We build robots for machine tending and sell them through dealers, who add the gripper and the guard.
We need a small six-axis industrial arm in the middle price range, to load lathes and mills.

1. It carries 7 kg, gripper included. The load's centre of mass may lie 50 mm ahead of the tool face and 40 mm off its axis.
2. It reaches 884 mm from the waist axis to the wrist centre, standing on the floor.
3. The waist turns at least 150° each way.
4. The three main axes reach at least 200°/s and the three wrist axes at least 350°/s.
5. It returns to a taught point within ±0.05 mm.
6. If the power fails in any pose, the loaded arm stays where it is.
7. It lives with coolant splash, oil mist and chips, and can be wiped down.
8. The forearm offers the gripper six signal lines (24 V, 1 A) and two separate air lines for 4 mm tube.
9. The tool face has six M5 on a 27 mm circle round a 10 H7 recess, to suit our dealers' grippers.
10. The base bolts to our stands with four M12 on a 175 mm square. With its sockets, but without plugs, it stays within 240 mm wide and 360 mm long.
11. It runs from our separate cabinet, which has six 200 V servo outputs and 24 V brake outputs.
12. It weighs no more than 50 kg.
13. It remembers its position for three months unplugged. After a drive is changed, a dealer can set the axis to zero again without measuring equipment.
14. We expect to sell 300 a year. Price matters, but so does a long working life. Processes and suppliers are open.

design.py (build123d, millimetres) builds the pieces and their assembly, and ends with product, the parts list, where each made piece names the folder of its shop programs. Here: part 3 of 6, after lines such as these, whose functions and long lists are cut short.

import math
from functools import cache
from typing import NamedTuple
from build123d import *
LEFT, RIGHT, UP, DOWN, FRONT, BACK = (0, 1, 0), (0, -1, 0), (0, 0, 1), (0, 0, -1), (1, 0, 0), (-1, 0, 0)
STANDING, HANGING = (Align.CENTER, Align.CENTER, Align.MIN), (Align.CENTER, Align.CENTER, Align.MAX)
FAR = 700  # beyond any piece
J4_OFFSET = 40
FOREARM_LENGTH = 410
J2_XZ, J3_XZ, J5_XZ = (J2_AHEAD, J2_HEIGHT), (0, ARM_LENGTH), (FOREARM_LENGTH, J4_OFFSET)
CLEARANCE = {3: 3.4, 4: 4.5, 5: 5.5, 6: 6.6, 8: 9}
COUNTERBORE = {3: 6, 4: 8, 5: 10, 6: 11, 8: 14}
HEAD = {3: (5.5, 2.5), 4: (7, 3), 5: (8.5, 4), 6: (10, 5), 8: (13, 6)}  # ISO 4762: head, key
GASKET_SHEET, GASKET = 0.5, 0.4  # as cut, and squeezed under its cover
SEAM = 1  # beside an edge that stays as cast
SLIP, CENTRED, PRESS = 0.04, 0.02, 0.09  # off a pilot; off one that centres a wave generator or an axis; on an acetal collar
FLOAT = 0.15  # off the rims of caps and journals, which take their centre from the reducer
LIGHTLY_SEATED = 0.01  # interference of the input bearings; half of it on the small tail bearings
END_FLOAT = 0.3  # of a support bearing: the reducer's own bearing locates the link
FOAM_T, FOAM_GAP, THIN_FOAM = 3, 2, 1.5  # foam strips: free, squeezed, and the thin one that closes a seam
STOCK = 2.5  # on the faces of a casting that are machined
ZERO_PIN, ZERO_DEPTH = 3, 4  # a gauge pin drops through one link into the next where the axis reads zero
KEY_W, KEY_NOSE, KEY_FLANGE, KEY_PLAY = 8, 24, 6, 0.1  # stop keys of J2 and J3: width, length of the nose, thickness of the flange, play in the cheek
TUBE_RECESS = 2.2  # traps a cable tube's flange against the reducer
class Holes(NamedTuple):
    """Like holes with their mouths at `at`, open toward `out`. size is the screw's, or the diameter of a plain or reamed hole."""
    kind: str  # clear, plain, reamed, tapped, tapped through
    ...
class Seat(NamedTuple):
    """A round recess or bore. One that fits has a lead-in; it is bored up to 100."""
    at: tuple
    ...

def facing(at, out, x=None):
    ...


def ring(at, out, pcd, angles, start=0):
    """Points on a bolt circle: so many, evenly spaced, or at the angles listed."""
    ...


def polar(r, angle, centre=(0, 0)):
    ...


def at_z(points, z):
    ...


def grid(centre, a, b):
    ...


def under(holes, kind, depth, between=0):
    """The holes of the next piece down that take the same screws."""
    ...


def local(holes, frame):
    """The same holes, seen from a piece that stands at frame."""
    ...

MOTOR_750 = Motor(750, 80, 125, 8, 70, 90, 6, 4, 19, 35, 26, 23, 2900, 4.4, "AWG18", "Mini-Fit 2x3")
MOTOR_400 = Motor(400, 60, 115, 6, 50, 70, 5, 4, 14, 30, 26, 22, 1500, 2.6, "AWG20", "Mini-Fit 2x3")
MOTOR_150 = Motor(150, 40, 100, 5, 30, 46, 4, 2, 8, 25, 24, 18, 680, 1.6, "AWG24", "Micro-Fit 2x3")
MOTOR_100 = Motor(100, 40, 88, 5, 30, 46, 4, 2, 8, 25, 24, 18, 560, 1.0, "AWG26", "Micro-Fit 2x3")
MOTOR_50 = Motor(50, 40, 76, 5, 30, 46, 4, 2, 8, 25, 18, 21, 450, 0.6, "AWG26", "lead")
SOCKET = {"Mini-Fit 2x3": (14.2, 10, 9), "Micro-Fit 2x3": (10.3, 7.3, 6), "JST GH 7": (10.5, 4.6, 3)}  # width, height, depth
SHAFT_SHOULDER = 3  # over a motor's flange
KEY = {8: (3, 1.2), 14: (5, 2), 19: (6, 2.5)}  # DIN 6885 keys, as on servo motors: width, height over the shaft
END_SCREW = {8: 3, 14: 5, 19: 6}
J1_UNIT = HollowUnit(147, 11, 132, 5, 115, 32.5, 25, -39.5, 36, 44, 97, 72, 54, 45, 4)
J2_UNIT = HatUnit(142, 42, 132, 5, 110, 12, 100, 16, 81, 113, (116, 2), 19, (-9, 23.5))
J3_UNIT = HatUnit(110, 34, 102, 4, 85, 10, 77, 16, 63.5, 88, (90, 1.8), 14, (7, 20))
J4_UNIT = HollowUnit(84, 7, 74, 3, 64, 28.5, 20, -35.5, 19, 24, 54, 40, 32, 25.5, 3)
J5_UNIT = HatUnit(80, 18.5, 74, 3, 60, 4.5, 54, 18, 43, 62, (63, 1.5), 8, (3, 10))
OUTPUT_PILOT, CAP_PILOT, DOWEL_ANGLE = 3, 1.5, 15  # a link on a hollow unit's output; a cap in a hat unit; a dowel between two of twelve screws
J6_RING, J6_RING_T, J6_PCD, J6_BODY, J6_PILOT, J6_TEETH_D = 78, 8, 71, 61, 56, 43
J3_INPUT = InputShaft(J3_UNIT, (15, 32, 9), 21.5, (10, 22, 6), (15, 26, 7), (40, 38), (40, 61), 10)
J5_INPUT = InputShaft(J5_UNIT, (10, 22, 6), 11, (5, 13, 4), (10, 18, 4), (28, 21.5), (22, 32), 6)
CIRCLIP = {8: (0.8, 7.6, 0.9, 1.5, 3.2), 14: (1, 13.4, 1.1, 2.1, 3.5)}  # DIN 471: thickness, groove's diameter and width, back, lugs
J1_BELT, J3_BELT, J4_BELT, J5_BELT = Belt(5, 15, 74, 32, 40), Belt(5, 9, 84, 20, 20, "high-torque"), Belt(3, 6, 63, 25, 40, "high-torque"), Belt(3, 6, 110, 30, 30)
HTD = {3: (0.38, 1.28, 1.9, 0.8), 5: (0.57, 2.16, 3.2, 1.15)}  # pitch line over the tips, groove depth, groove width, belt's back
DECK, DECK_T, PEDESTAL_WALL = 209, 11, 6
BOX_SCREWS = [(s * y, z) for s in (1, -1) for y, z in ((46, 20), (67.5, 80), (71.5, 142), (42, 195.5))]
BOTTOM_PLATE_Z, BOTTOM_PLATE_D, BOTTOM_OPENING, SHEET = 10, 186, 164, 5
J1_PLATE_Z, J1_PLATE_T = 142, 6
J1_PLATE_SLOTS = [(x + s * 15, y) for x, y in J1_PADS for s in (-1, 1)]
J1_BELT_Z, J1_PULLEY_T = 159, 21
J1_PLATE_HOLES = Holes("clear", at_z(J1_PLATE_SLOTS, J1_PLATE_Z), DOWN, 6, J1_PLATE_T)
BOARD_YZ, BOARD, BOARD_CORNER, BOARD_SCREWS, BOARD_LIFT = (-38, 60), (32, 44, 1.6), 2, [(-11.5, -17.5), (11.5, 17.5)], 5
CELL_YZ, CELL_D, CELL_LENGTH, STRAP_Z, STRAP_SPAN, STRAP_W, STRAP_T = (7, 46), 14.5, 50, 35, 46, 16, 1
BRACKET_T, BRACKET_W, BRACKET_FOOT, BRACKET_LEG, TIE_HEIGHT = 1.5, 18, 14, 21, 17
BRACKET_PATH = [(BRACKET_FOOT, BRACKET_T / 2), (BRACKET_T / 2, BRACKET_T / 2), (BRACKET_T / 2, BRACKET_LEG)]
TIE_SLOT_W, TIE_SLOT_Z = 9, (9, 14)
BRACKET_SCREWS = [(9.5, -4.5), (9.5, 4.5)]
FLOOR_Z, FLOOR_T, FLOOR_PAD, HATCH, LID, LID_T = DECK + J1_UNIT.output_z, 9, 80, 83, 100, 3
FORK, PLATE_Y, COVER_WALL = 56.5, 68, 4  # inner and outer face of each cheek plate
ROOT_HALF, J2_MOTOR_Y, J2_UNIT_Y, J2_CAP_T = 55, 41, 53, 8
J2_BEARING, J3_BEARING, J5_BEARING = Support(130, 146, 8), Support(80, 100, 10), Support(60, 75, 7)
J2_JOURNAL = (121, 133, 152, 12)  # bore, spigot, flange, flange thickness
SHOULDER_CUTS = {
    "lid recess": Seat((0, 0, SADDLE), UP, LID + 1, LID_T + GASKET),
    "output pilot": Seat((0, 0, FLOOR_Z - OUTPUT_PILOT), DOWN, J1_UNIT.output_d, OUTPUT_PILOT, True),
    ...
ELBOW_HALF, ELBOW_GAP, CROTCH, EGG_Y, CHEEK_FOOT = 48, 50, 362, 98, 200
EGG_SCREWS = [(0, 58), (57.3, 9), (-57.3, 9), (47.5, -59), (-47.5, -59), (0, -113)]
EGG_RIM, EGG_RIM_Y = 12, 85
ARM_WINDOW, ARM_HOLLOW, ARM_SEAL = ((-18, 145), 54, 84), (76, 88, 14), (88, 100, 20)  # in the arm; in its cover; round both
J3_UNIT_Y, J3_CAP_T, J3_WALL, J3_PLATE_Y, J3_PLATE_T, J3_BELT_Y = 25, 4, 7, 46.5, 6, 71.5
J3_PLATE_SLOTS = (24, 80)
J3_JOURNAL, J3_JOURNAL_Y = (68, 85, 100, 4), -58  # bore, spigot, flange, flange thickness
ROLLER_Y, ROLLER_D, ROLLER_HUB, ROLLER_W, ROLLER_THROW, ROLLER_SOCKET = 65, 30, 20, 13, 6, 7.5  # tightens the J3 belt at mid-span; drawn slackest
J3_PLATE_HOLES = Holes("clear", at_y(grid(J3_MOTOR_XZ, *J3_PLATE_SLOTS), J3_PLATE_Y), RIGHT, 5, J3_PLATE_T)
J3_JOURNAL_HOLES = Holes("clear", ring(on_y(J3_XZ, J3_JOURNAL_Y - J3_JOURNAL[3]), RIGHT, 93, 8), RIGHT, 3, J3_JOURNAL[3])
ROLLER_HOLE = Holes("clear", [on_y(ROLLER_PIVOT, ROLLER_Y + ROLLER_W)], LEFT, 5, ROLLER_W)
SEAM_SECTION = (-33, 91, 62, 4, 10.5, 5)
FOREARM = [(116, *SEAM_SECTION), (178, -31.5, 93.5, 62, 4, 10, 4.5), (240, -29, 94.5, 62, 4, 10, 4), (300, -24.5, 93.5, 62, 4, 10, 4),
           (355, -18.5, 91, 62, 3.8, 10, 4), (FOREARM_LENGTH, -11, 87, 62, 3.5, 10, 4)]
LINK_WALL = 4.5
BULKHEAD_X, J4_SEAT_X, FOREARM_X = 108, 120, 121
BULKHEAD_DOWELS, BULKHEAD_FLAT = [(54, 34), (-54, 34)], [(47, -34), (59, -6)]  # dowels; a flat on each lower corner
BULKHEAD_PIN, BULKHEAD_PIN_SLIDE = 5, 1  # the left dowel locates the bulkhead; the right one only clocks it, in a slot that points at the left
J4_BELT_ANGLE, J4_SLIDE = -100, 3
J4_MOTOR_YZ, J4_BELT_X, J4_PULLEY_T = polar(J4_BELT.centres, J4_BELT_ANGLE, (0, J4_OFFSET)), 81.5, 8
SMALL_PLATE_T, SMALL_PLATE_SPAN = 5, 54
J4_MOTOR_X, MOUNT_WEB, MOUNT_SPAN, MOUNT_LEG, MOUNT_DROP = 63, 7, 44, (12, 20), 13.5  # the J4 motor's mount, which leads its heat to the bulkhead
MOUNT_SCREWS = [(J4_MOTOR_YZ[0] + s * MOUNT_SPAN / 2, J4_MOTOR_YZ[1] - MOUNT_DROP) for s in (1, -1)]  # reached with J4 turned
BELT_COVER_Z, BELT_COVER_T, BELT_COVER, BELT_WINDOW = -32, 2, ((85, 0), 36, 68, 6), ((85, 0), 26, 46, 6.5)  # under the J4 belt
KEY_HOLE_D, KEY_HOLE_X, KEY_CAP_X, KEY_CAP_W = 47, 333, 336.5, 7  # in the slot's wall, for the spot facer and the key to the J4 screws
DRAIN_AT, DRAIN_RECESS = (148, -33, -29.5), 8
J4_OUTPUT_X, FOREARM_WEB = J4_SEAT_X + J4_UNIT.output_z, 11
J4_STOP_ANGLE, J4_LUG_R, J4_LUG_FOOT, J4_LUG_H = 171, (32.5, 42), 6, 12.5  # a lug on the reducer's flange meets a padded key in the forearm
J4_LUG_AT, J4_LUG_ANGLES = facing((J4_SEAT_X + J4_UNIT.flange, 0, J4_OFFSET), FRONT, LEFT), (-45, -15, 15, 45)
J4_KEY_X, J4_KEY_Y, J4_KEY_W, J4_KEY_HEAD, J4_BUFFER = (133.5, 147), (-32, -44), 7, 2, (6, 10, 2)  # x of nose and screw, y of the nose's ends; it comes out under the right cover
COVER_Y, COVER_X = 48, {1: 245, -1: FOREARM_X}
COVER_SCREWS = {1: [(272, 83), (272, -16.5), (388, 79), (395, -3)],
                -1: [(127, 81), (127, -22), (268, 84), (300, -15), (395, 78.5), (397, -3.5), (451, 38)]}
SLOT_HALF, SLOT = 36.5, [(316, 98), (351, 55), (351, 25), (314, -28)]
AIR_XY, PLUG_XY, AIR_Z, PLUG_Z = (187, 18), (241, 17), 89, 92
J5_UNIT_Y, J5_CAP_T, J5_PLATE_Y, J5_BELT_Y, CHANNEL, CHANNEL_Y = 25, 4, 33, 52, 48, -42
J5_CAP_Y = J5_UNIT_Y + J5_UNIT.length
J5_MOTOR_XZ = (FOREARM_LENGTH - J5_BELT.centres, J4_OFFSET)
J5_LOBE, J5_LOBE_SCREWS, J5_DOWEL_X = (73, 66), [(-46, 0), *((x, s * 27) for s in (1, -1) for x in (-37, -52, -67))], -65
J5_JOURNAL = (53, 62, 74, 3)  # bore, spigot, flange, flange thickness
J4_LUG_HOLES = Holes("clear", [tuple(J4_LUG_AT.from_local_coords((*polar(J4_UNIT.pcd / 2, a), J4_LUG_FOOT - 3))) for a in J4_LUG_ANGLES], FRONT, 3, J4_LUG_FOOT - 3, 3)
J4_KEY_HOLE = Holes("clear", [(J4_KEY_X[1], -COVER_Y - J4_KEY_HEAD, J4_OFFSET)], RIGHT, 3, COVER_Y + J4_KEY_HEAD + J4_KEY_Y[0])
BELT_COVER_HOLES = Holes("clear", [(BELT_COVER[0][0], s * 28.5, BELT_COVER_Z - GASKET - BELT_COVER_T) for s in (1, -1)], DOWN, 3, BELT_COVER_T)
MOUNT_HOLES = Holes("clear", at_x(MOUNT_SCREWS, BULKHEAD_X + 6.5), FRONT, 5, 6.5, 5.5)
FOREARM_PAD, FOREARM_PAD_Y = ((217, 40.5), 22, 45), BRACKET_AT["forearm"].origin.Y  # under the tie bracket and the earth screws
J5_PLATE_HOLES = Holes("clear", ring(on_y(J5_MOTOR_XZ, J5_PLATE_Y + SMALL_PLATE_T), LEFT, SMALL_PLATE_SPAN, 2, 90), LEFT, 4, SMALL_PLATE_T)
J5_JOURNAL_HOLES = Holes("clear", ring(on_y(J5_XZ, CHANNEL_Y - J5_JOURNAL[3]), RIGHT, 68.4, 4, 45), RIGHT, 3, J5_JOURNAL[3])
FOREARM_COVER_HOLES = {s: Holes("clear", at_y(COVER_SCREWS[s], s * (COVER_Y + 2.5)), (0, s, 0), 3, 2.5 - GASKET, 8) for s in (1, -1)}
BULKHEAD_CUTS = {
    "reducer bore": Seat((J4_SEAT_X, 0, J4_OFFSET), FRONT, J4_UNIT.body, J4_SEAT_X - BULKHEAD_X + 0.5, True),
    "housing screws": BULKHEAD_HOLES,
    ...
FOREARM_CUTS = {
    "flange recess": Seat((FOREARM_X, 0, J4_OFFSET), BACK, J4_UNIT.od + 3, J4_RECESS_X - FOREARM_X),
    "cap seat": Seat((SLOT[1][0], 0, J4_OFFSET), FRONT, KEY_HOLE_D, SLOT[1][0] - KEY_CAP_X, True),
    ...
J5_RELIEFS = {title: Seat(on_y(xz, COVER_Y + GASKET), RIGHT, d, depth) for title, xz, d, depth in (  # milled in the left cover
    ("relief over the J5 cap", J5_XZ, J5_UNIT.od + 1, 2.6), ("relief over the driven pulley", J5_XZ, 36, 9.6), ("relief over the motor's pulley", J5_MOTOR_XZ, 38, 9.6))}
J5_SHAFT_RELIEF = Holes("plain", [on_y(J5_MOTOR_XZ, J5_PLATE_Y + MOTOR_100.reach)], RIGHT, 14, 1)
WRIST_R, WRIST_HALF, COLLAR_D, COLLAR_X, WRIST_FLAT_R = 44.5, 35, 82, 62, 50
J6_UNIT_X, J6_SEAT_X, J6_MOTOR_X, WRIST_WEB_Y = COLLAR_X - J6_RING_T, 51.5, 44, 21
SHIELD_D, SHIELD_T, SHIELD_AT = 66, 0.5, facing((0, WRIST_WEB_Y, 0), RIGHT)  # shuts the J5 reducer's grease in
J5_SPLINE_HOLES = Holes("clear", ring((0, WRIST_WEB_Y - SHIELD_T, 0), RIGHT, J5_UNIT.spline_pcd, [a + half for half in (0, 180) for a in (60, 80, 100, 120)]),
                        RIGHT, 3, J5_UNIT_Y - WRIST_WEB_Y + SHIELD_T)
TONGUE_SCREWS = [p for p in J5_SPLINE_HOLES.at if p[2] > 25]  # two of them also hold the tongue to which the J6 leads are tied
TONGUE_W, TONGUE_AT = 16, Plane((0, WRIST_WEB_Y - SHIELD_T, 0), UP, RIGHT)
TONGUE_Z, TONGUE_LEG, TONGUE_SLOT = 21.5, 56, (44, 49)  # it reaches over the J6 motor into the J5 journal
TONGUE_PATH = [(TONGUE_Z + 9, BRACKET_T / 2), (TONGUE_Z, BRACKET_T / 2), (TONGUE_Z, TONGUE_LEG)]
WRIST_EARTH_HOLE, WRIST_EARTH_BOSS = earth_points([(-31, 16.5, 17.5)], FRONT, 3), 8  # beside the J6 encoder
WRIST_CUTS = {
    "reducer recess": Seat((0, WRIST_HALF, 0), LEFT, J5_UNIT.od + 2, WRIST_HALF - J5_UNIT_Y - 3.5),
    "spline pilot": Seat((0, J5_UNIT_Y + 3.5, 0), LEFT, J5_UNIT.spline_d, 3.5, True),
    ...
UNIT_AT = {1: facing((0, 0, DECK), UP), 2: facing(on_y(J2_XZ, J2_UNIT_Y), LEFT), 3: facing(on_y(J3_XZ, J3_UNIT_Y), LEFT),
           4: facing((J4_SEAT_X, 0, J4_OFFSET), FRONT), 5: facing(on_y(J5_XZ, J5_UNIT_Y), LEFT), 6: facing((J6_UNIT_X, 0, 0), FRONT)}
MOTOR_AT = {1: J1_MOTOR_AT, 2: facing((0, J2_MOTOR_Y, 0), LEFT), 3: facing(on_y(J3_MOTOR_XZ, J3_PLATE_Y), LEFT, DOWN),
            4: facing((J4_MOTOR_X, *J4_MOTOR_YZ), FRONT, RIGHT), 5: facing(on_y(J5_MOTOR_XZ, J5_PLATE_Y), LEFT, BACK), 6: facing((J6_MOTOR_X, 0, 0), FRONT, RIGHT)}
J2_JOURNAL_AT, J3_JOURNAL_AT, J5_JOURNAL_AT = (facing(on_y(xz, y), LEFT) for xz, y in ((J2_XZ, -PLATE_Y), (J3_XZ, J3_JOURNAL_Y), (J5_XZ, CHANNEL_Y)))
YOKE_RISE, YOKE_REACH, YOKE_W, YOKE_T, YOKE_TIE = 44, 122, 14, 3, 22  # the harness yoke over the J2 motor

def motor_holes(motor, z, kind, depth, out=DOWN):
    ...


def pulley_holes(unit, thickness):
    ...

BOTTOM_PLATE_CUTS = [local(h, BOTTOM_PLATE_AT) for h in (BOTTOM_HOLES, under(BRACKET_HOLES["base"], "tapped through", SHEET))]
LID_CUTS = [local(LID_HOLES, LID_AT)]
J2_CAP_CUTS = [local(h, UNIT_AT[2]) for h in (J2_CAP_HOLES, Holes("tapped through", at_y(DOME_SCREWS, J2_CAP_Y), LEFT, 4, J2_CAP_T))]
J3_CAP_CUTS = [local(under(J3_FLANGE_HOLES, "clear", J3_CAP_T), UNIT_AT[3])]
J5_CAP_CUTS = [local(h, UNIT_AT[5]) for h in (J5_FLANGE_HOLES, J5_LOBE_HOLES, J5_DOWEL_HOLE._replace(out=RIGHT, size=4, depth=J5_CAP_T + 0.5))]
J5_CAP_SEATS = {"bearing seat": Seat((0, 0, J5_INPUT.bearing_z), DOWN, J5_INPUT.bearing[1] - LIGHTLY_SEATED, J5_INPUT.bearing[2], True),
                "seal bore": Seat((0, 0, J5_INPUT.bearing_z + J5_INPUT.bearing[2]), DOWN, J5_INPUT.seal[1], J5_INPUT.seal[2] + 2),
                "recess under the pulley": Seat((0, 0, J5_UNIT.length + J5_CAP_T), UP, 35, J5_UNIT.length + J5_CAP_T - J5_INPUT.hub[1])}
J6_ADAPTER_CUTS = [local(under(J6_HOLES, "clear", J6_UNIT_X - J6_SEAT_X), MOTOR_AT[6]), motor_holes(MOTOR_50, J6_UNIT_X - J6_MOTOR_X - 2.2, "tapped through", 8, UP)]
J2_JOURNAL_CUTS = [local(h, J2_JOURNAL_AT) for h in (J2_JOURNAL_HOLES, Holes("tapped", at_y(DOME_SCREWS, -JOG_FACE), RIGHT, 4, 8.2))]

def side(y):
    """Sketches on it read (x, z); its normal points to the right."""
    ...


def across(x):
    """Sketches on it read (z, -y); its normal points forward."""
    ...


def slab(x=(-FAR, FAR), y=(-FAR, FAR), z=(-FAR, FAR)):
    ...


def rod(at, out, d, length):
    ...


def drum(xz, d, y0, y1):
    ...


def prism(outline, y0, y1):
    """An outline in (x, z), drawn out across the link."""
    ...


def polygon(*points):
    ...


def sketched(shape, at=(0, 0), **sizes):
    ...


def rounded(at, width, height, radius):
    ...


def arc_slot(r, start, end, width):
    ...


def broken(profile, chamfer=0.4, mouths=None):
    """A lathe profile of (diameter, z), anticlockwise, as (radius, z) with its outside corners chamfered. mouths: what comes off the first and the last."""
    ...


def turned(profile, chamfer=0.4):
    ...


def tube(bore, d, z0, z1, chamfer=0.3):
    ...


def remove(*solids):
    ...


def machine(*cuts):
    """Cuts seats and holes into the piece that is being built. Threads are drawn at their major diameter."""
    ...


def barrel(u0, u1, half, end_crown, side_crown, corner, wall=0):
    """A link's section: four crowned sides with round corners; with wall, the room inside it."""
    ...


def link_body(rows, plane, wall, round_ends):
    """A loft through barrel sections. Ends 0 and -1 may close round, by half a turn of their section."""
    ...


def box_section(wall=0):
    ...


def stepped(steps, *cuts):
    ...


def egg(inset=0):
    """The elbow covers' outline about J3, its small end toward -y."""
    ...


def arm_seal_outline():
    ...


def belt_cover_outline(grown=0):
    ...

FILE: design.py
def j4_lug_steps():
    """Foot and rib. The rib's flanks lie flat on the key's buffers at the end of travel."""
    (inner, outer), lean = J4_LUG_R, math.radians(180 - J4_STOP_ANGLE)
    foot = arc_slot((inner + outer) / 2, J4_LUG_ANGLES[0], J4_LUG_ANGLES[-1], outer - inner)
    wedge = polygon(*((r, s * (r * math.tan(lean) - J4_KEY_W / 2 / math.cos(lean))) for s in (-1, 1) for r in (inner - 1, outer + 1)[::-s]))
    return [(foot, 0, J4_LUG_FOOT), ((foot & wedge).face(), J4_LUG_FOOT, J4_LUG_H)]


def make_j4_stop_lug():
    return stepped(j4_lug_steps(), local(J4_LUG_HOLES, J4_LUG_AT))


def j4_key_slot(play=0):
    nose, screw = J4_KEY_X
    return sketched(SlotCenterToCenter, ((nose + screw) / 2, J4_OFFSET), center_separation=screw - nose, height=J4_KEY_W + play)


def j4_key_steps():
    """Nose, shank and head, drawn from the side: outline, and how far to the right they start and end."""
    (nose, _), (tip, root), (width, _, thickness) = J4_KEY_X, J4_KEY_Y, J4_BUFFER
    with BuildSketch() as shank:
        add(j4_key_slot())
        split(bisect_by=Plane.YZ.offset(nose))
    with BuildSketch() as web:
        add(shank.sketch)
        with Locations(*((nose, J4_OFFSET + s * (J4_KEY_W / 2 - thickness + 5)) for s in (1, -1))):
            RectangleRounded(2 * (width + 2.5), 10, 2.5, mode=Mode.SUBTRACT)
    return [(web.face(), -tip, -root), (shank.face(), -root, COVER_Y), (j4_key_slot(3), COVER_Y, COVER_Y + J4_KEY_HEAD)]


def make_j4_stop_key():
    return stepped(j4_key_steps(), local(J4_KEY_HOLE, side(0)))


def j4_stop_groove():
    """Inner and outer diameter of the lug's way round the forearm's pilot."""
    return 2 * J4_LUG_R[0] - 3, FOREARM_CUTS["flange recess"].d


def bulkhead_outline():
    """In (y, z), as are the slots and the mount's outlines."""
    with BuildSketch() as outline:
        add(Rot(0, 0, 90) * barrel(*SEAM_SECTION))
        for s in (1, -1):
            add(polygon(*((s * y, z) for y, z in (*BULKHEAD_FLAT, (60, -40)))), mode=Mode.SUBTRACT)
    return outline.face()


def mount_slots():
    """The mount slides in them to tighten the J4 belt, and its legs cover them: outline, x of the floor."""
    steps = ((COUNTERBORE[MOUNT_HOLES.size], BULKHEAD_X + MOUNT_HOLES.depth), (CLEARANCE[MOUNT_HOLES.size], BULKHEAD_X - 0.5))
    return [(sketched(SlotCenterToCenter, at, center_separation=J4_SLIDE, height=width, rotation=J4_BELT_ANGLE), x) for width, x in steps for at in MOUNT_SCREWS]


def dowel_slot():
    return sketched(SlotCenterToCenter, BULKHEAD_DOWELS[1], center_separation=BULKHEAD_PIN_SLIDE, height=BULKHEAD_PIN + SLIP)


def make_j4_bulkhead():
    with BuildPart() as bulkhead:
        extrude(Plane.YZ.offset(BULKHEAD_X) * bulkhead_outline(), amount=J4_SEAT_X - BULKHEAD_X, dir=FRONT)
        for outline, x in (*mount_slots(), (dowel_slot(), BULKHEAD_X)):
            extrude(Plane.YZ.offset(x) * outline, amount=J4_SEAT_X - x, dir=FRONT, mode=Mode.SUBTRACT)
        machine(*BULKHEAD_CUTS.values())
    return bulkhead.part

MOUNT_CUTS = {"motor pilot": Seat((J4_MOTOR_X, *J4_MOTOR_YZ), BACK, MOTOR_150.pilot, MOUNT_WEB + 0.5, True),
              "motor screws": Holes("tapped through", [tuple(MOTOR_AT[4].from_local_coords(p)) for p in motor_holes(MOTOR_150, 0, "clear", 0).at], BACK, MOTOR_150.screw, MOUNT_WEB),
              "leg screws": under(MOUNT_HOLES, "tapped", 11)}


def mount_outlines():
    """The web, and the two legs that stand on its lower corners."""
    (y, z), (width, height) = J4_MOTOR_YZ, MOUNT_LEG
    return rounded(J4_MOTOR_YZ, MOUNT_SPAN + width, 2 * height, 3), [rounded((y + s * MOUNT_SPAN / 2, z - height / 2), width, height, 3) for s in (1, -1)]


def make_j4_motor_mount():
    web, legs = mount_outlines()
    with BuildPart() as mount:
        extrude(Plane.YZ.offset(J4_MOTOR_X) * web, amount=MOUNT_WEB, dir=FRONT)
        for leg in legs:
            extrude(Plane.YZ.offset(J4_MOTOR_X) * leg, amount=BULKHEAD_X - J4_MOTOR_X, dir=FRONT)
        machine(*MOUNT_CUTS.values())
    return mount.part


@cache
def forearm_body(wall=0):
    return link_body(FOREARM, across, wall, (-1,))


def forearm_outline(start, inset):
    """The forearm from the side, at the covers' seam."""
    top = [(x, z1 - 0.9 * crown - inset) for x, _, z1, _, crown, *_ in FOREARM]
    bottom = [(x, z0 + 0.9 * crown + inset) for x, z0, _, _, crown, *_ in FOREARM]
    with BuildSketch() as outline:
        with BuildLine():
            Spline(*top)
            RadiusArc(top[-1], bottom[-1], (top[-1][1] - bottom[-1][1]) / 2)
            Spline(*bottom)
            Line(top[0], bottom[0])
        make_face()
        add(polygon((0, -FAR), (start, -FAR), (start, FAR), (0, FAR)), mode=Mode.SUBTRACT)
    return outline.face()


def forearm_opening(s):
    """What a cover's rim leaves open: it goes round the screws."""
    with BuildSketch() as opening:
        add(forearm_outline(COVER_X[s] + 7, 7))
        with Locations(*COVER_SCREWS[s]):
            Circle(6, mode=Mode.SUBTRACT)
    return opening.faces().sort_by(SortBy.AREA)[-1]


def forearm_pockets():
    """Milled in the cheeks: outline, y of the floor."""
    motor = rounded(J5_MOTOR_XZ, 56, 78, 11)
    with BuildSketch() as harness:
        add(rounded((352, J4_OFFSET), 120, CHANNEL, 11))
        with Locations(J5_XZ):
            Circle(J5_JOURNAL[2] / 2 + 0.5)
    lobe = rounded((FOREARM_LENGTH - J5_LOBE[0] / 2, J4_OFFSET), J5_LOBE[0] + 1, J5_LOBE[1] + 1, 6.5)
    return [(rounded((352, J4_OFFSET), 120, CHANNEL, 11), J5_CAP_Y), (lobe, J5_CAP_Y), (motor, J5_PLATE_Y), (harness.face(), CHANNEL_Y)]


def plug_recess():
    return rounded(PLUG_XY, 29, 29, 3.5)


def wrist_slot(wall=0):
    return prism(polygon(*((x - 1.3 * wall, z) for x, z in SLOT), (480, SLOT[-1][1]), (480, SLOT[0][1])), -SLOT_HALF - wall, SLOT_HALF + wall)


def collar_relief():
    """The cheeks' inner edges slope away where the collar swings."""
    def section(x, y):
        half = [(-65, y), (-41, y), (-25, SLOT_HALF - 0.5), (25, SLOT_HALF - 0.5), (41, y), (57, y)]
        return Wire.make_polygon([(x, w, J4_OFFSET + z) for z, w in half] + [(x, -w, J4_OFFSET + z) for z, w in half[::-1]])
    relief = Solid.make_loft([section(322, SLOT_HALF - 0.4), section(368, COLLAR_D / 2 + 2), section(450, COLLAR_D / 2 + 2)], ruled=True)
    return (relief & prism(polygon(*SLOT, (480, SLOT[-1][1]), (480, SLOT[0][1])), -50, 50)) - drum(J5_XZ, 2 * WRIST_FLAT_R - 4, -50, 50)


def forearm_skin(stock=0):
    with BuildPart() as skin:
        add(forearm_body())
        remove(slab(y=(-FAR, -COVER_Y - stock)))
        remove(slab(x=(COVER_X[1] + stock, FAR), y=(COVER_Y + stock, FAR)))
    return skin.solid()


def forearm_room(stock=0):
    web = J4_OUTPUT_X + FOREARM_WEB
    with BuildPart() as room:
        add(forearm_body(LINK_WALL))
        add(slab((FOREARM_X + 5, 380), (-SLOT_HALF, FAR)), mode=Mode.INTERSECT)
        remove(wrist_slot(LINK_WALL))
        remove(slab(x=(COVER_X[1] - 5, FAR), y=(J5_CAP_Y - 7, FAR)), slab((255, 325), (J5_PLATE_Y - 7, FAR)))  # left cheek, motor's wall
        remove(rod((110, 0, J4_OFFSET), FRONT, J4_UNIT.od + 13, web - 3 - 110), rod((110, 0, J4_OFFSET), FRONT, J4_UNIT.output_d, web + STOCK - 110))  # web, boss of the J4 screws
        remove(slab((165, 260), (-3, FAR), (83, FAR)))  # pad under the fittings
        remove(rod((KEY_HOLE_X, 0, J4_OFFSET), FRONT, KEY_HOLE_D + 14, 22), rod(DRAIN_AT, UP, DRAIN_RECESS + 6, 5))
        remove(slab((KEY_HOLE_X + 8, FAR), z=(J4_OFFSET - 15, J4_OFFSET + 15)))  # rib from the key hole's boss to both cheeks
        remove(prism(rounded(*FOREARM_PAD, 4), FOREARM_PAD_Y - stock, 70))
        add(prism(forearm_opening(-1) & rounded((234, 30), 164, 200, 10), -60, -30))
        remove(prism(j4_key_slot(9), -70, J4_KEY_Y[0] + 10))  # round the stop key
        add(prism(rounded((J5_MOTOR_XZ[0] - 2, J4_OFFSET), 51, 44, 4), 15, 60))
    return room.solids().sort_by(SortBy.VOLUME)[-1]


def make_forearm():
    with BuildPart() as forearm:
        add(forearm_skin())
        remove(slab(x=(0, FOREARM_X)), wrist_slot())
        remove(collar_relief())
        remove(forearm_room())
        remove(prism(j4_key_slot(KEY_PLAY), -60, J4_KEY_Y[0] + 0.5), UNIT_AT[4] * tube(*j4_stop_groove(), 5, J4_UNIT.output_z, 0))
        for outline, y in forearm_pockets():
            remove(prism(outline, y, math.copysign(60, y)))
        extrude(Plane.XY.offset(PLUG_Z) * plug_recess(), amount=5, mode=Mode.SUBTRACT)
        machine(*FOREARM_CUTS.values())
    return forearm.part


def forearm_cover_skin(s, stock=0):
    return forearm_body() & slab((COVER_X[s] + SEAM, FAR), (s * (COVER_Y + GASKET - stock), s * FAR))


def forearm_cover_room(s):
    return forearm_body(3.3) & prism(forearm_opening(s), s * 40, s * 70)


def forearm_cover(s):
    with BuildPart() as cover:
        add(forearm_cover_skin(s))
        remove(forearm_cover_room(s))
        machine(FOREARM_COVER_HOLES[s], *([*J5_RELIEFS.values(), J5_SHAFT_RELIEF] if s > 0 else []))
    return cover.part


def make_left_forearm_cover():
    return forearm_cover(1)


def make_right_forearm_cover():
    return forearm_cover(-1)


# ================================================================ wrist
def wrist_skin(stock=0):
    with BuildPart() as skin:
        with BuildSketch():  # the barrel, with draft
            with BuildLine():
                half = WRIST_HALF + stock
                edge = 0.8 - WRIST_R
                Polyline((edge, -half), (-WRIST_R, 0), (edge, half), (0, half), (0, -half), close=True)
            make_face()
        revolve(axis=Axis.Y)
        add(across(0) * turned([(0, 5), (68, 5), (COLLAR_D, 42), (COLLAR_D, COLLAR_X + stock), (0, COLLAR_X + stock)], 0))
    return skin.solid()


def wrist_room(stock=0):
    x, y, z = under(WRIST_EARTH_HOLE, "tapped", 0).at[0]
    return Solid.extrude(across(-33.5) * rounded((0, 3), 43, 48, 4), (80, 0, 0)) - rod((x + stock, y, z), BACK, WRIST_EARTH_BOSS, 10)


def make_wrist_body():
    with BuildPart() as wrist:
        add(wrist_skin())
        remove(*(drum((0, 0), 2 * WRIST_FLAT_R, s * WRIST_HALF, s * 50) for s in (1, -1)))
        remove(wrist_room())
        machine(*WRIST_CUTS.values())
    return wrist.part


# ================================================================ turned pieces
def lathe_piece(profile, *cuts):
    with BuildPart() as piece:
        with BuildSketch(Plane.XZ):
            Polygon(*broken(profile), align=None)
        revolve(axis=Axis.Z)
        machine(*cuts)
    return piece.part


def journal_profile(journal, bearing, reach):
    bore, spigot, flange, thickness = journal
    return [(bore, -thickness), (flange, -thickness), (flange, 0), (spigot - FLOAT, 0), (spigot - FLOAT, reach - END_FLOAT),
            (bearing.journal, reach - END_FLOAT), (bearing.journal, reach + bearing.width), (bore, reach + bearing.width)]


def cap_profile(shaft, d):
    """A reducer's cap: its pilot in the bearing's outer ring, and the bores of the input shaft's bearing and seal."""
    (hub, end), face, pilot = shaft.hub, shaft.unit.length, shaft.unit.race_d - CENTRED
    bore, start, step, seal = shaft.bearing[1] - LIGHTLY_SEATED, shaft.bearing_z, shaft.bearing_z + shaft.bearing[2], shaft.seal[1]
    return [(bore, start), (hub, start), (hub, face - CAP_PILOT), (pilot, face - CAP_PILOT), (pilot, face), (d, face), (d, end), (seal, end), (seal, step), (bore, step)]


def cable_tube_profile(unit, bore, d, cuts, web, end):
    """Lines the spinning input shaft. Its collar is pressed into the next link, and its flange is trapped between link and reducer."""
    face, collar, flange = unit.output_z, cuts["tube bore"].d + PRESS, cuts["tube recess"].d - 0.5
    return [(bore, end), (d, end), (d, face + 0.2), (flange, face + 0.2), (flange, face + TUBE_RECESS), (collar, face + TUBE_RECESS), (collar, face + web), (bore, face + web)]


def input_shaft_profile(shaft):
    """Tail, circlip groove, wave generator's seat, collar, the seat of bearing and seal, pulley's seat. Hardened under the seal; the seats are ground."""
    d, (hub0, hub1), (pulley0, pulley1) = shaft.unit.bore, shaft.unit.hub, shaft.pulley
    tail, seat, collar = shaft.tail[0] + LIGHTLY_SEATED / 2, shaft.bearing[0] + LIGHTLY_SEATED, 1.2 * shaft.bearing[0]
    step, (_, groove, width, *_) = shaft.tail_z + shaft.tail[2], CIRCLIP[d]
    return [(0, shaft.tail_z), (tail, shaft.tail_z), (tail, step), (d, step), (d, hub0 - width), (groove, hub0 - width), (groove, hub0), (d, hub0), (d, hub1),
            (collar, hub1), (collar, shaft.bearing_z), (seat, shaft.bearing_z), (seat, pulley0), (d, pulley0), (d, pulley1), (0, pulley1)]


def tip_diameter(belt, teeth):
    return round(2 * (belt.radius(teeth) - HTD[belt.pitch][0]), 2)


def hollow_pulley_profile(unit, belt, thickness, middle):
    tips, end, (low, high) = tip_diameter(belt, belt.driven), unit.input_z - thickness, (middle - belt.width / 2 - 1, middle + belt.width / 2 + 1)
    hub, rim = int(tips - 2 * HTD[belt.pitch][1] - 1), round(tips + 5)
    return [(unit.bore, end), (hub, end), (hub, low), (tips, low), (tips, high), (rim, high), (rim, unit.input_z + 4),
            (unit.input_d, unit.input_z + 4), (unit.input_d, unit.input_z), (unit.bore, unit.input_z)]


J1_PULLEY, J4_PULLEY = (J1_UNIT, J1_BELT, J1_PULLEY_T, J1_BELT_Z - DECK), (J4_UNIT, J4_BELT, J4_PULLEY_T, J4_BELT_X - J4_SEAT_X)
J1_TUBE_PROFILE, J4_TUBE_PROFILE = cable_tube_profile(J1_UNIT, 30, 34.5, SHOULDER_CUTS, FLOOR_T, -66), cable_tube_profile(J4_UNIT, 15.5, 18, FOREARM_CUTS, FOREARM_WEB, -58)
J1_TUBE_MOUTHS, J4_TUBE_MOUTHS = (1.5, 8), (0.8, 5)  # radii: where the harness runs straight in, and where it bends away
J2_JOURNAL_PROFILE = journal_profile(J2_JOURNAL, J2_BEARING, PLATE_Y - ROOT_HALF)
J3_JOURNAL_PROFILE = journal_profile(J3_JOURNAL, J3_BEARING, -J3_JOURNAL_Y - ELBOW_HALF)
J5_JOURNAL_PROFILE = journal_profile(J5_JOURNAL, J5_BEARING, -CHANNEL_Y - WRIST_HALF)
J2_CAP_PROFILE = [(d, J2_UNIT.length + z) for d, z in ((0, -CAP_PILOT), (J2_UNIT.race_d - SLIP, -CAP_PILOT), (J2_UNIT.race_d - SLIP, 0), (J2_UNIT.od, 0), (J2_UNIT.od, J2_CAP_T), (0, J2_CAP_T))]
J3_CAP_PROFILE = cap_profile(J3_INPUT, J3_UNIT.od - FLOAT)
J6_ADAPTER_PROFILE = [(d, x - J6_MOTOR_X) for d, x in ((MOTOR_50.pilot, J6_MOTOR_X), (62, J6_MOTOR_X), (62, J6_SEAT_X), (J6_RING - SLIP, J6_SEAT_X),
                      (J6_RING - SLIP, J6_UNIT_X), (J6_PILOT, J6_UNIT_X), (J6_PILOT, J6_UNIT_X - 2.2), (MOTOR_50.pilot, J6_UNIT_X - 2.2))]


def cable_tube(profile, mouths):
    corners = broken(profile, mouths=mouths)
    with BuildPart() as piece:
        with BuildSketch(Plane.XZ):
            with BuildLine():
                RadiusArc(*corners[:2], -mouths[0])
                Polyline(*corners[1:-1])
                RadiusArc(*corners[-2:], -mouths[1])
                Line(corners[-1], corners[0])
            make_face()
        revolve(axis=Axis.Z)
    return piece.part


def make_j1_cable_tube():
    return cable_tube(J1_TUBE_PROFILE, J1_TUBE_MOUTHS)


def make_j4_cable_tube():
    return cable_tube(J4_TUBE_PROFILE, J4_TUBE_MOUTHS)


def make_j2_journal():
    return lathe_piece(J2_JOURNAL_PROFILE, *J2_JOURNAL_CUTS)


def make_j3_journal():
    return lathe_piece(J3_JOURNAL_PROFILE, local(J3_JOURNAL_HOLES, J3_JOURNAL_AT))


def make_j5_journal():
    return lathe_piece(J5_JOURNAL_PROFILE, local(J5_JOURNAL_HOLES, J5_JOURNAL_AT))


def make_j2_cap():
    return lathe_piece(J2_CAP_PROFILE, *J2_CAP_CUTS)


def make_j3_cap():
    return lathe_piece(J3_CAP_PROFILE, *J3_CAP_CUTS)


def j5_cap_steps():
    """Hub, pilot, and the plate with its lobe."""
    face = J5_UNIT.length
    with BuildSketch() as outline:
        Circle((J5_UNIT.od - FLOAT) / 2)
        add(rounded((-J5_LOBE[0] / 2, 0), *J5_LOBE, 6))
        fillet(outline.vertices().filter_by_position(Axis.X, -30, -15), 7)
    return [(sketched(Circle, radius=J5_INPUT.hub[0] / 2), J5_INPUT.bearing_z, face - CAP_PILOT),
            (sketched(Circle, radius=(J5_UNIT.race_d - CENTRED) / 2), face - CAP_PILOT, face), (outline.face(), face, face + J5_CAP_T)]


def make_j5_cap():
    return stepped(j5_cap_steps(), *J5_CAP_SEATS.values(), *J5_CAP_CUTS)


def make_j6_adapter():
    return lathe_piece(J6_ADAPTER_PROFILE, *J6_ADAPTER_CUTS)


def key_places(shaft):
    """Floors of the two keyways."""
    d = shaft.unit.bore
    return [facing((d / 2 + KEY[d][1] - KEY[d][0], 0, sum(span) / 2), FRONT) for span in (shaft.unit.hub, shaft.pulley)]


def input_shaft(shaft):
    with BuildPart() as piece:
        add(turned(input_shaft_profile(shaft)))
        with BuildSketch(*key_places(shaft)):
            SlotOverall(shaft.key, KEY[shaft.unit.bore][0])
        extrude(amount=5, mode=Mode.SUBTRACT)
    return piece.part


def make_j3_input_shaft():
    return input_shaft(J3_INPUT)


def make_j5_input_shaft():
    return input_shaft(J5_INPUT)


def grooves(belt, teeth, z):
    _, depth, width, _ = HTD[belt.pitch]
    with BuildSketch(Plane.XY.offset(z)) as sketch:
        with PolarLocations(tip_diameter(belt, teeth) / 2, teeth):
            SlotOverall(2 * depth, width)
    return sketch.sketch


def hollow_pulley(unit, belt, thickness, middle):
    with BuildPart() as pulley:
        add(turned(hollow_pulley_profile(unit, belt, thickness, middle)))
        extrude(grooves(belt, belt.driven, middle), amount=belt.width / 2 + 1, both=True, mode=Mode.SUBTRACT)
        machine(pulley_holes(unit, thickness))
    return pulley.part


def make_j1_hollow_pulley():
    return hollow_pulley(*J1_PULLEY)


def make_j4_hollow_pulley():
    return hollow_pulley(*J4_PULLEY)


# ================================================================ sheet pieces
def plate(outline, thickness, *cuts):
    with BuildPart() as piece:
        extrude(outline, amount=thickness, dir=UP)
        machine(*cuts)
    return piece.part


def make_bottom_plate():
    return plate(sketched(Circle, radius=BOTTOM_PLATE_D / 2), SHEET, *BOTTOM_PLATE_CUTS)


def make_saddle_lid():
    return plate(sketched(Circle, radius=LID / 2), LID_T, *LID_CUTS)


def belt_cover_holes(thickness):
    return Holes("clear", [(x, y, thickness) for x, y, _ in BELT_COVER_HOLES.at], UP, BELT_COVER_HOLES.size, thickness)


def make_belt_cover():
    return plate(belt_cover_outline(), BELT_COVER_T, belt_cover_holes(BELT_COVER_T))


def make_belt_cover_gasket():
    return plate((belt_cover_outline() - rounded(*BELT_WINDOW)).face(), GASKET_SHEET, belt_cover_holes(GASKET_SHEET))


def make_j5_grease_shield():
    return plate(sketched(Circle, radius=SHIELD_D / 2), SHIELD_T, local(J5_SPLINE_HOLES, SHIELD_AT))


def motor_plate(motor, outline, thickness, slots, screw):
    """About the motor's axis; it slides along x in its slots to tighten the belt."""
    with BuildSketch() as blank:
        add(outline)
        Circle(motor.pilot / 2 + 0.15, mode=Mode.SUBTRACT)
        with Locations(*slots):
            SlotCenterToCenter(4, CLEARANCE[screw], mode=Mode.SUBTRACT)
    return plate(blank.face(), thickness, motor_holes(motor, 0, "tapped through", thickness))


def make_j1_motor_plate():
    axis = J1_BELT.centres
    with BuildSketch() as outline:
        Polygon((-40, -40), (30, -40), (42, -56), (axis + 2, -56), (axis + 2, 56), (42, 56), (30, 40), (-40, 40), align=None)
        fillet(outline.vertices(), 5)
        with Locations((axis, 0)):
            Circle(31, mode=Mode.SUBTRACT)
    return motor_plate(MOTOR_750, outline.face(), J1_PLATE_T, [(axis + x, y) for x, y in J1_PLATE_SLOTS], J1_PLATE_HOLES.size)


def make_j3_motor_plate():
    with BuildSketch() as outline:
        RectangleRounded(61, 61, 8)
        RectangleRounded(98, 40, 5)
    return motor_plate(MOTOR_400, outline.face(), J3_PLATE_T, grid((0, 0), *J3_PLATE_SLOTS[::-1]), J3_PLATE_HOLES.size)


def make_small_motor_plate():
    ear = SMALL_PLATE_SPAN / 2 + 6
    with BuildSketch() as outline:
        Polygon((21, -21), (21, 21), (8, ear), (-8, ear), (-21, 21), (-21, -21), (-8, -ear), (8, -ear), align=None)
        fillet(outline.vertices(), 3)
    return motor_plate(MOTOR_100, outline.face(), SMALL_PLATE_T, [(0, s * SMALL_PLATE_SPAN / 2) for s in (1, -1)], J5_PLATE_HOLES.size)


def bent_strip(path, thickness, width):
    """A strip along a path in (x, z) of its mid-thickness, bent at an inside radius of one thickness."""
    with BuildPart() as strip:
        with BuildSketch(Plane.XZ):
            with BuildLine() as middle:
                FilletPolyline(*path, radius=1.5 * thickness)
            trace(middle.line, thickness)
        extrude(amount=width / 2, both=True)
    return strip.solid()


def make_tie_bracket():
    with BuildPart() as bracket:
        add(bent_strip(BRACKET_PATH, BRACKET_T, BRACKET_W))
        remove(slab(y=(-TIE_SLOT_W / 2, TIE_SLOT_W / 2), z=TIE_SLOT_Z))
        machine(Holes("clear", at_z(BRACKET_SCREWS, BRACKET_T), UP, 3, BRACKET_T))
    return bracket.part


TONGUE_HOLES = local(Holes("clear", [(x, y - BRACKET_T, z) for x, y, z in TONGUE_SCREWS], RIGHT, 3, BRACKET_T), TONGUE_AT)


def make_wrist_tongue():
    with BuildPart() as tongue:
        add(bent_strip(TONGUE_PATH, BRACKET_T, TONGUE_W))
        remove(slab(y=(-TIE_SLOT_W / 2, TIE_SLOT_W / 2), z=TONGUE_SLOT))
        machine(TONGUE_HOLES)
    return tongue.part


def yoke_foot():
    """Goes under the J2 motor's two upper screws, astride its body."""
    x, y = polar(MOTOR_750.pcd / 2, 45)
    with BuildSketch() as foot:
        with Locations((YOKE_RISE + 8.5, 0)):
            RectangleRounded(22, 2 * y + 11, 1.5)
        with Locations((x + 7, y), (x + 7, -y)):
            SlotCenterToCenter(14, 11)
        with Locations((x, y), (x, -y)):
            Circle(CLEARANCE[MOTOR_750.screw] / 2, mode=Mode.SUBTRACT)
        with Locations((YOKE_RISE, 0)):
            Rectangle(10, YOKE_W + 2 * YOKE_T, mode=Mode.SUBTRACT)  # bend relief
        Circle(J2_JOURNAL[0] / 2 - 1, mode=Mode.INTERSECT)  # passes the journal
    return foot.face()


YOKE_PATH = [(YOKE_RISE + 7, -YOKE_T / 2), (YOKE_RISE, -YOKE_T / 2), (YOKE_RISE, -YOKE_REACH), (YOKE_TIE - 6, -YOKE_REACH)]
STRAP_PATH = [(s * x, z) for s in (-1, 1) for x, z in ((CELL_D + 1, CELL_D + FOAM_GAP - BOARD_LIFT + 0.5), (CELL_D + 1, 0.5), (STRAP_SPAN / 2 + 4.5, 0.5))[::s]]


def make_harness_yoke():
    with BuildPart() as yoke:
        extrude(yoke_foot(), amount=YOKE_T, dir=DOWN)
        add(bent_strip(YOKE_PATH, YOKE_T, YOKE_W))
    return yoke.part


def make_cell_strap():
    with BuildPart() as strap:
        add(bent_strip(STRAP_PATH, STRAP_T, STRAP_W))
        machine(Holes("clear", [(s * STRAP_SPAN / 2, 0, STRAP_T) for s in (1, -1)], UP, 3, STRAP_T))
    return strap.part


def make_rear_gasket():
    screws = [(z, y) for y, z in BOX_SCREWS]
    with BuildSketch() as opening:
        add(box_section(PEDESTAL_WALL))
        with Locations(*screws):
            Circle(6, mode=Mode.SUBTRACT)
    return plate((box_section() - opening.faces().sort_by(SortBy.AREA)[-1]).face(), GASKET_SHEET, Holes("clear", at_z(screws, GASKET_SHEET), UP, 4, GASKET_SHEET))


def make_lid_gasket():
    return plate(sketched(Circle, radius=LID / 2), GASKET_SHEET, Seat((0, 0, GASKET_SHEET), UP, HATCH, GASKET_SHEET), LID_CUTS[0])


def make_arm_gasket():
    return plate((arm_seal_outline() - rounded(ARM_WINDOW[0], *ARM_HOLLOW)).face(), THIN_FOAM)

def make_elbow_gasket():
    return plate((egg() - egg(EGG_RIM)).face(), GASKET_SHEET, Holes("clear", at_z(EGG_SCREWS, GASKET_SHEET), UP, 4, GASKET_SHEET))


def forearm_gasket(s):
    with BuildSketch() as outline:
        add(forearm_outline(COVER_X[s] + SEAM, 0.5))
        add(forearm_opening(s), mode=Mode.SUBTRACT)
    return plate(outline.face(), GASKET_SHEET, Holes("clear", at_z(COVER_SCREWS[s], GASKET_SHEET), UP, 3, GASKET_SHEET), *([Seat((*J5_XZ, GASKET_SHEET), UP, J5_UNIT.od + 1, GASKET_SHEET)] if s > 0 else []))


def make_left_forearm_gasket():
    return forearm_gasket(1)


def make_right_forearm_gasket():
    return forearm_gasket(-1)


# ================================================================ bought pieces
def hexagon(flats, z0, z1):
    return Solid.extrude(Plane.XY.offset(z0) * sketched(RegularPolygon, radius=flats / 2, side_count=6, major_radius=False), (0, 0, z1 - z0))


def keyed_bore(d):
    width, height = KEY[d]
    return [rod((0, 0, -100), UP, d, 200), slab((0, d / 2 + height + 0.3), (-width / 2, width / 2))]


@cache
def make_screw(size, length):
    head, key = HEAD[size]
    with BuildPart() as screw:
        add(turned([(0, -length), (size, -length), (size, 0), (head, 0), (head, 0.9 * size), (0.9 * head, size), (0, size)], 0))
        remove(hexagon(key, 0.45 * size, size))
    return screw.part


def make_hexagon_screw(size, length):
    with BuildPart() as screw:
        Cylinder(size / 2, length, align=HANGING)
        add(hexagon(HEAD[size][0], 0, 2 * size / 3))
    return screw.part


def make_button_screw(size, length):
    rim, top = 0.95 * size, 0.55 * size
    with BuildPart() as screw:
        with BuildSketch(Plane.XZ):
            with BuildLine():
                Polyline((0.45 * size, top), (0, top), (0, -length), (size / 2, -length), (size / 2, 0), (rim, 0), (rim, 0.25))
                RadiusArc((0.45 * size, top), (rim, 0.25), size)
            make_face()
        revolve(axis=Axis.Z)
        remove(hexagon(2 * size / 3, 0.2 * size, top))
    return screw.part


def make_set_screw(size, length):
    with BuildPart() as screw:
        Cylinder(size / 2, length, align=HANGING)
        remove(hexagon(size / 2, -size / 2, 0))
    return screw.part


def make_washer(bore, d, thickness):
    return tube(bore, d, 0, thickness, 0)


def make_dowel(d, length):
    return turned([(0, 0), (d, 0), (d, length), (0, length)], d / 10)


def make_plug(bore, length, squeeze):
    return turned([(0, -length), (bore + squeeze, -length), (bore + squeeze, 0), (0, 0)])


def make_zero_plug():
    return turned([(0, -4), (ZERO_PIN + 0.4, -4), (ZERO_PIN + 0.4, 0), (5, 0), (5, 1.5), (0, 1.5)], 0.3)


def make_earth_washer(bore, d, thickness):
    """Pressed flat."""
    with BuildSketch() as outline:
        Circle(d / 2)
        Circle(bore / 2, mode=Mode.SUBTRACT)
        with PolarLocations(d / 2, 10):
            Rectangle(d / 4, 0.3, mode=Mode.SUBTRACT)
    return plate(outline.face(), thickness)


def make_j4_buffer():
    width, length, thickness = J4_BUFFER
    return plate(sketched(Rectangle, width=width, height=length), thickness)


def make_roller_hub():
    """Turned by the hexagon socket beside its screw."""
    with BuildPart() as hub:
        Cylinder(ROLLER_HUB / 2, ROLLER_W, align=STANDING)
        add(tube(ROLLER_HUB, ROLLER_HUB + 2, 5, 8, 0))
        remove(rod((ROLLER_THROW, 0, 0), UP, CLEARANCE[ROLLER_HOLE.size], ROLLER_W), Pos(ROLLER_THROW - ROLLER_SOCKET, 0) * hexagon(4, ROLLER_W - 5, ROLLER_W))
    return hub.part


def make_roller():
    with BuildPart() as roller:
        add(tube(ROLLER_HUB + 0.1, ROLLER_D, 1, ROLLER_W - 1))
        remove(rod((0, 0, 4.95), UP, ROLLER_HUB + 2.1, 3.1))
    return roller.part


def make_shaft_seal(d, od, width):
    """Its back lies on z = 0, and its lip faces the grease above."""
    r, room = d / 2, (od - d) / 2
    case = [(0.93, 0), (1, 0.1), (1, 0.9), (0.93, 1), (0.76, 1), (0.72, 0.95), (0.72, 0.28)]
    lip = [(0.3, 0.28), (0.25, 0.42), (0.3, 0.56), (0.3, 0.76), (0.36, 0.8), (0.36, 0.88), (0.3, 0.95), (0.23, 0.95), (0, 0.72), (0.205, 0.28), (0.22, 0)]
    with BuildPart() as seal:
        with BuildSketch(Plane.XZ):
            with BuildLine():
                Polyline(*((r + a * room, b * width) for a, b in case), *((r + a * width, b * width) for a, b in lip), close=True)
            make_face()
            with Locations((r + 0.34 * width, 0.66 * width)):
                Circle(0.07 * width)  # garter spring
        revolve(axis=Axis.Z)
    return seal.part


def make_key(shaft):
    width = KEY[shaft.unit.bore][0]
    return plate(sketched(SlotOverall, width=shaft.key, height=width), width)


def make_circlip(shaft):
    thickness, groove, _, back, lug = CIRCLIP[shaft]
    r, gap = groove / 2, shaft / 4
    with BuildSketch() as outline:
        with Locations((0, 0.2 * back)):
            Circle(r + 0.8 * back)
        Rectangle(gap + 2 * lug, r + lug, align=(Align.CENTER, Align.MAX))
        Circle(r + lug, mode=Mode.INTERSECT)
        Circle(r, mode=Mode.SUBTRACT)
        Rectangle(gap, 2 * (r + lug), align=(Align.CENTER, Align.MAX), mode=Mode.SUBTRACT)
        with Locations(*((s * (gap + lug) / 2, -r - lug / 4) for s in (1, -1))):
            Circle(lug / 5, mode=Mode.SUBTRACT)  # for the pliers
    return plate(outline.face(), thickness)


def make_o_ring(bore, cord):
    return Solid.make_torus((bore + cord) / 2, cord / 2)


def ball_track(bore, d, width, play=0):
    """The room that the balls sweep."""
    with BuildPart() as track:
        with Locations((0, 0, width / 2)):
            Torus((bore + d) / 4, 0.14 * (d - bore) + play)
    return track.part


def make_inner_ring(bore, d, width):
    blank, groove = tube(bore, bore + 0.32 * (d - bore), 0, width, 0.2), ball_track(bore, d, width, 0.08)
    with BuildPart() as race:
        add(blank)
        remove(groove)
    return race.part


def make_outer_ring(bore, d, width):
    """With the balls and seals."""
    blank, balls = tube(bore + 0.32 * (d - bore) + 0.3, d, 0, width), ball_track(bore, d, width)
    with BuildPart() as race:
        add([blank, balls])
    return race.part


def motor_sockets(motor):
    """Mouths of the power and the encoder socket, or of the grommets of a motor that has leads."""
    power, encoder = (1.5, 2) if motor.plug == "lead" else (SOCKET[motor.plug][2] - 1, 5)
    return ((motor.frame / 2 + power, 0, motor.brake + motor.encoder - motor.length + 7), (encoder_diameter(motor) / 2 + encoder, 0, motor.encoder - motor.length - 4.5))


def motor_plugs(motor):
    return motor.plug, "lead" if motor.plug == "lead" else "JST GH 7"


def encoder_diameter(motor):
    return motor.frame / 2 + 19


def motor_section(motor, z):
    """The body behind the flange: its corners are fluted for the screws."""
    flute = HEAD[motor.screw][0] + 2
    with BuildSketch(Plane.XY.offset(z)) as section:
        Rectangle(motor.frame, motor.frame)
        for centre in grid((0, 0), *[motor.pcd / math.sqrt(2) + 2 * flute] * 2):
            add(rounded(centre, 3 * flute, 3 * flute, flute / 2), mode=Mode.SUBTRACT)
    return section.sketch


def socket(mouth, plug):
    if plug == "lead":
        return add(rod(mouth, BACK, 8, 3.5))
    (x, _, z), (width, height, depth) = mouth, SOCKET[plug]
    add(slab((x - max(depth, 6) - 1.5, x), (-width / 2 - 1.2, width / 2 + 1.2), (z - height / 2 - 1.2, z + height / 2 + 1.2)))
    remove(slab((x - depth, x), (-width / 2, width / 2), (z - height / 2, z + height / 2)))


def make_motor_stator(motor):
    back = motor.brake + motor.encoder - motor.length
    with BuildPart() as stator:
        extrude(rounded((0, 0), motor.frame, motor.frame, 3 if motor.frame < 60 else 10), amount=motor.flange, dir=DOWN)
        extrude(motor_section(motor, back), amount=-back - motor.flange)
        Cylinder((motor.pilot - SLIP) / 2, 2.5, align=STANDING)
        remove(rod((0, 0, back), UP, motor.shaft + 3.4, motor.length), rod((0, 0, back + 4), UP, motor.frame / 2 + 1, -back - 12))
        machine(motor_holes(motor, -motor.flange, "clear", motor.flange))
        socket(motor_sockets(motor)[0], motor_plugs(motor)[0])
    return stator.part


def make_motor_brake(motor):
    with BuildPart() as brake:
        extrude(motor_section(motor, motor.encoder - motor.length), amount=motor.brake)
        remove(rod((0, 0, 0), DOWN, motor.shaft + 3.4, motor.length))
    return brake.part


def make_motor_encoder(motor):
    d, back = encoder_diameter(motor), -motor.length
    with BuildPart() as encoder:
        add(turned([(0, back), (d, back), (d, back + motor.encoder), (d - 5, back + motor.encoder), (d - 5, back + 8), (0, back + 8)], 0.8))
        socket(motor_sockets(motor)[1], motor_plugs(motor)[1])
    return encoder.part


def make_motor_rotor(motor):
    """Code disc, shaft, magnets, and the keyed end with its tapped centre."""
    d, disc, back = motor.shaft, motor.encoder - motor.length - 6, motor.brake + motor.encoder - motor.length
    with BuildPart() as rotor:
        add(turned([(0, disc), (motor.frame / 2 + 6, disc), (motor.frame / 2 + 6, disc + 1), (d + 3, disc + 1), (d + 3, back + 4.5), (motor.frame / 2, back + 4.5),
                    (motor.frame / 2, -8.5), (d + 3, -8.5), (d + 3, SHAFT_SHOULDER), (d, SHAFT_SHOULDER), (d, motor.reach), (0, motor.reach)]))
        extrude(facing((0, 0, motor.reach / 2 + 3), FRONT) * sketched(SlotOverall, width=motor.reach - 10, height=KEY[d][0]), amount=d / 2 + KEY[d][1])
        remove(rod((0, 0, motor.reach), DOWN, END_SCREW[d], 2.5 * END_SCREW[d]))
    return rotor.part


def make_hollow_housing(unit):
    top = unit.output_z - OUTPUT_PILOT - 1
    return lathe_piece([(unit.shaft + 0.9, -unit.below), (unit.body - SLIP, -unit.below), (unit.body - SLIP, 0), (unit.od, 0), (unit.od, unit.flange), (unit.body, unit.flange),
                        (unit.body, top), (unit.output_d + 0.9, top), (unit.output_d + 0.9, 2), (unit.shaft + 0.9, 2)],
                       Holes("clear", ring((0, 0, unit.flange), UP, unit.pcd, 12), UP, unit.screw, unit.flange))


def hollow_threads(unit):
    """In the output, and in the input shaft's end."""
    return (Holes("plain", ring((0, 0, unit.output_z), UP, unit.output_pcd, 12), UP, unit.screw, unit.screw + 3),
            Holes("plain", ring((0, 0, unit.input_z), DOWN, unit.input_pcd, 6), DOWN, unit.input_screw, 4.8))


def make_hollow_output(unit):
    d, dowel = unit.output_d - CENTRED, Holes("reamed", ring((0, 0, unit.output_z), UP, unit.output_pcd, [DOWEL_ANGLE]), UP, unit.screw, unit.screw + 3)
    return lathe_piece([(unit.shaft + 0.9, 2.3), (d, 2.3), (d, unit.output_z), (unit.shaft + 0.9, unit.output_z)], hollow_threads(unit)[0], dowel)


def make_hollow_input(unit):
    return lathe_piece([(unit.bore, unit.input_z), (unit.input_d - SLIP, unit.input_z), (unit.input_d - SLIP, -unit.below - 0.4), (unit.shaft, -unit.below - 0.4),
                        (unit.shaft, unit.output_z - 1), (unit.bore, unit.output_z - 1)], hollow_threads(unit)[1])


def spline_threads(unit):
    return Holes("plain", ring((0, 0, 0), DOWN, unit.spline_pcd, unit.spline_holes), DOWN, unit.screw, 2.3 * unit.screw)


def make_circular_spline(unit):
    """With the crossed roller bearing's inner ring."""
    top, roller = unit.length - 3.5, (unit.spline_w + unit.length - 3) / 2
    return lathe_piece([(unit.teeth_d + 0.6, 0), (unit.spline_d - SLIP, 0), (unit.spline_d - SLIP, roller - 4), (unit.race_d + 5, roller), (unit.spline_d - SLIP, roller + 4),
                        (unit.spline_d - SLIP, top), (unit.teeth_d + 3, top), (unit.teeth_d + 3, unit.teeth_d / 6), (unit.teeth_d + 0.6, unit.teeth_d / 6)], spline_threads(unit))
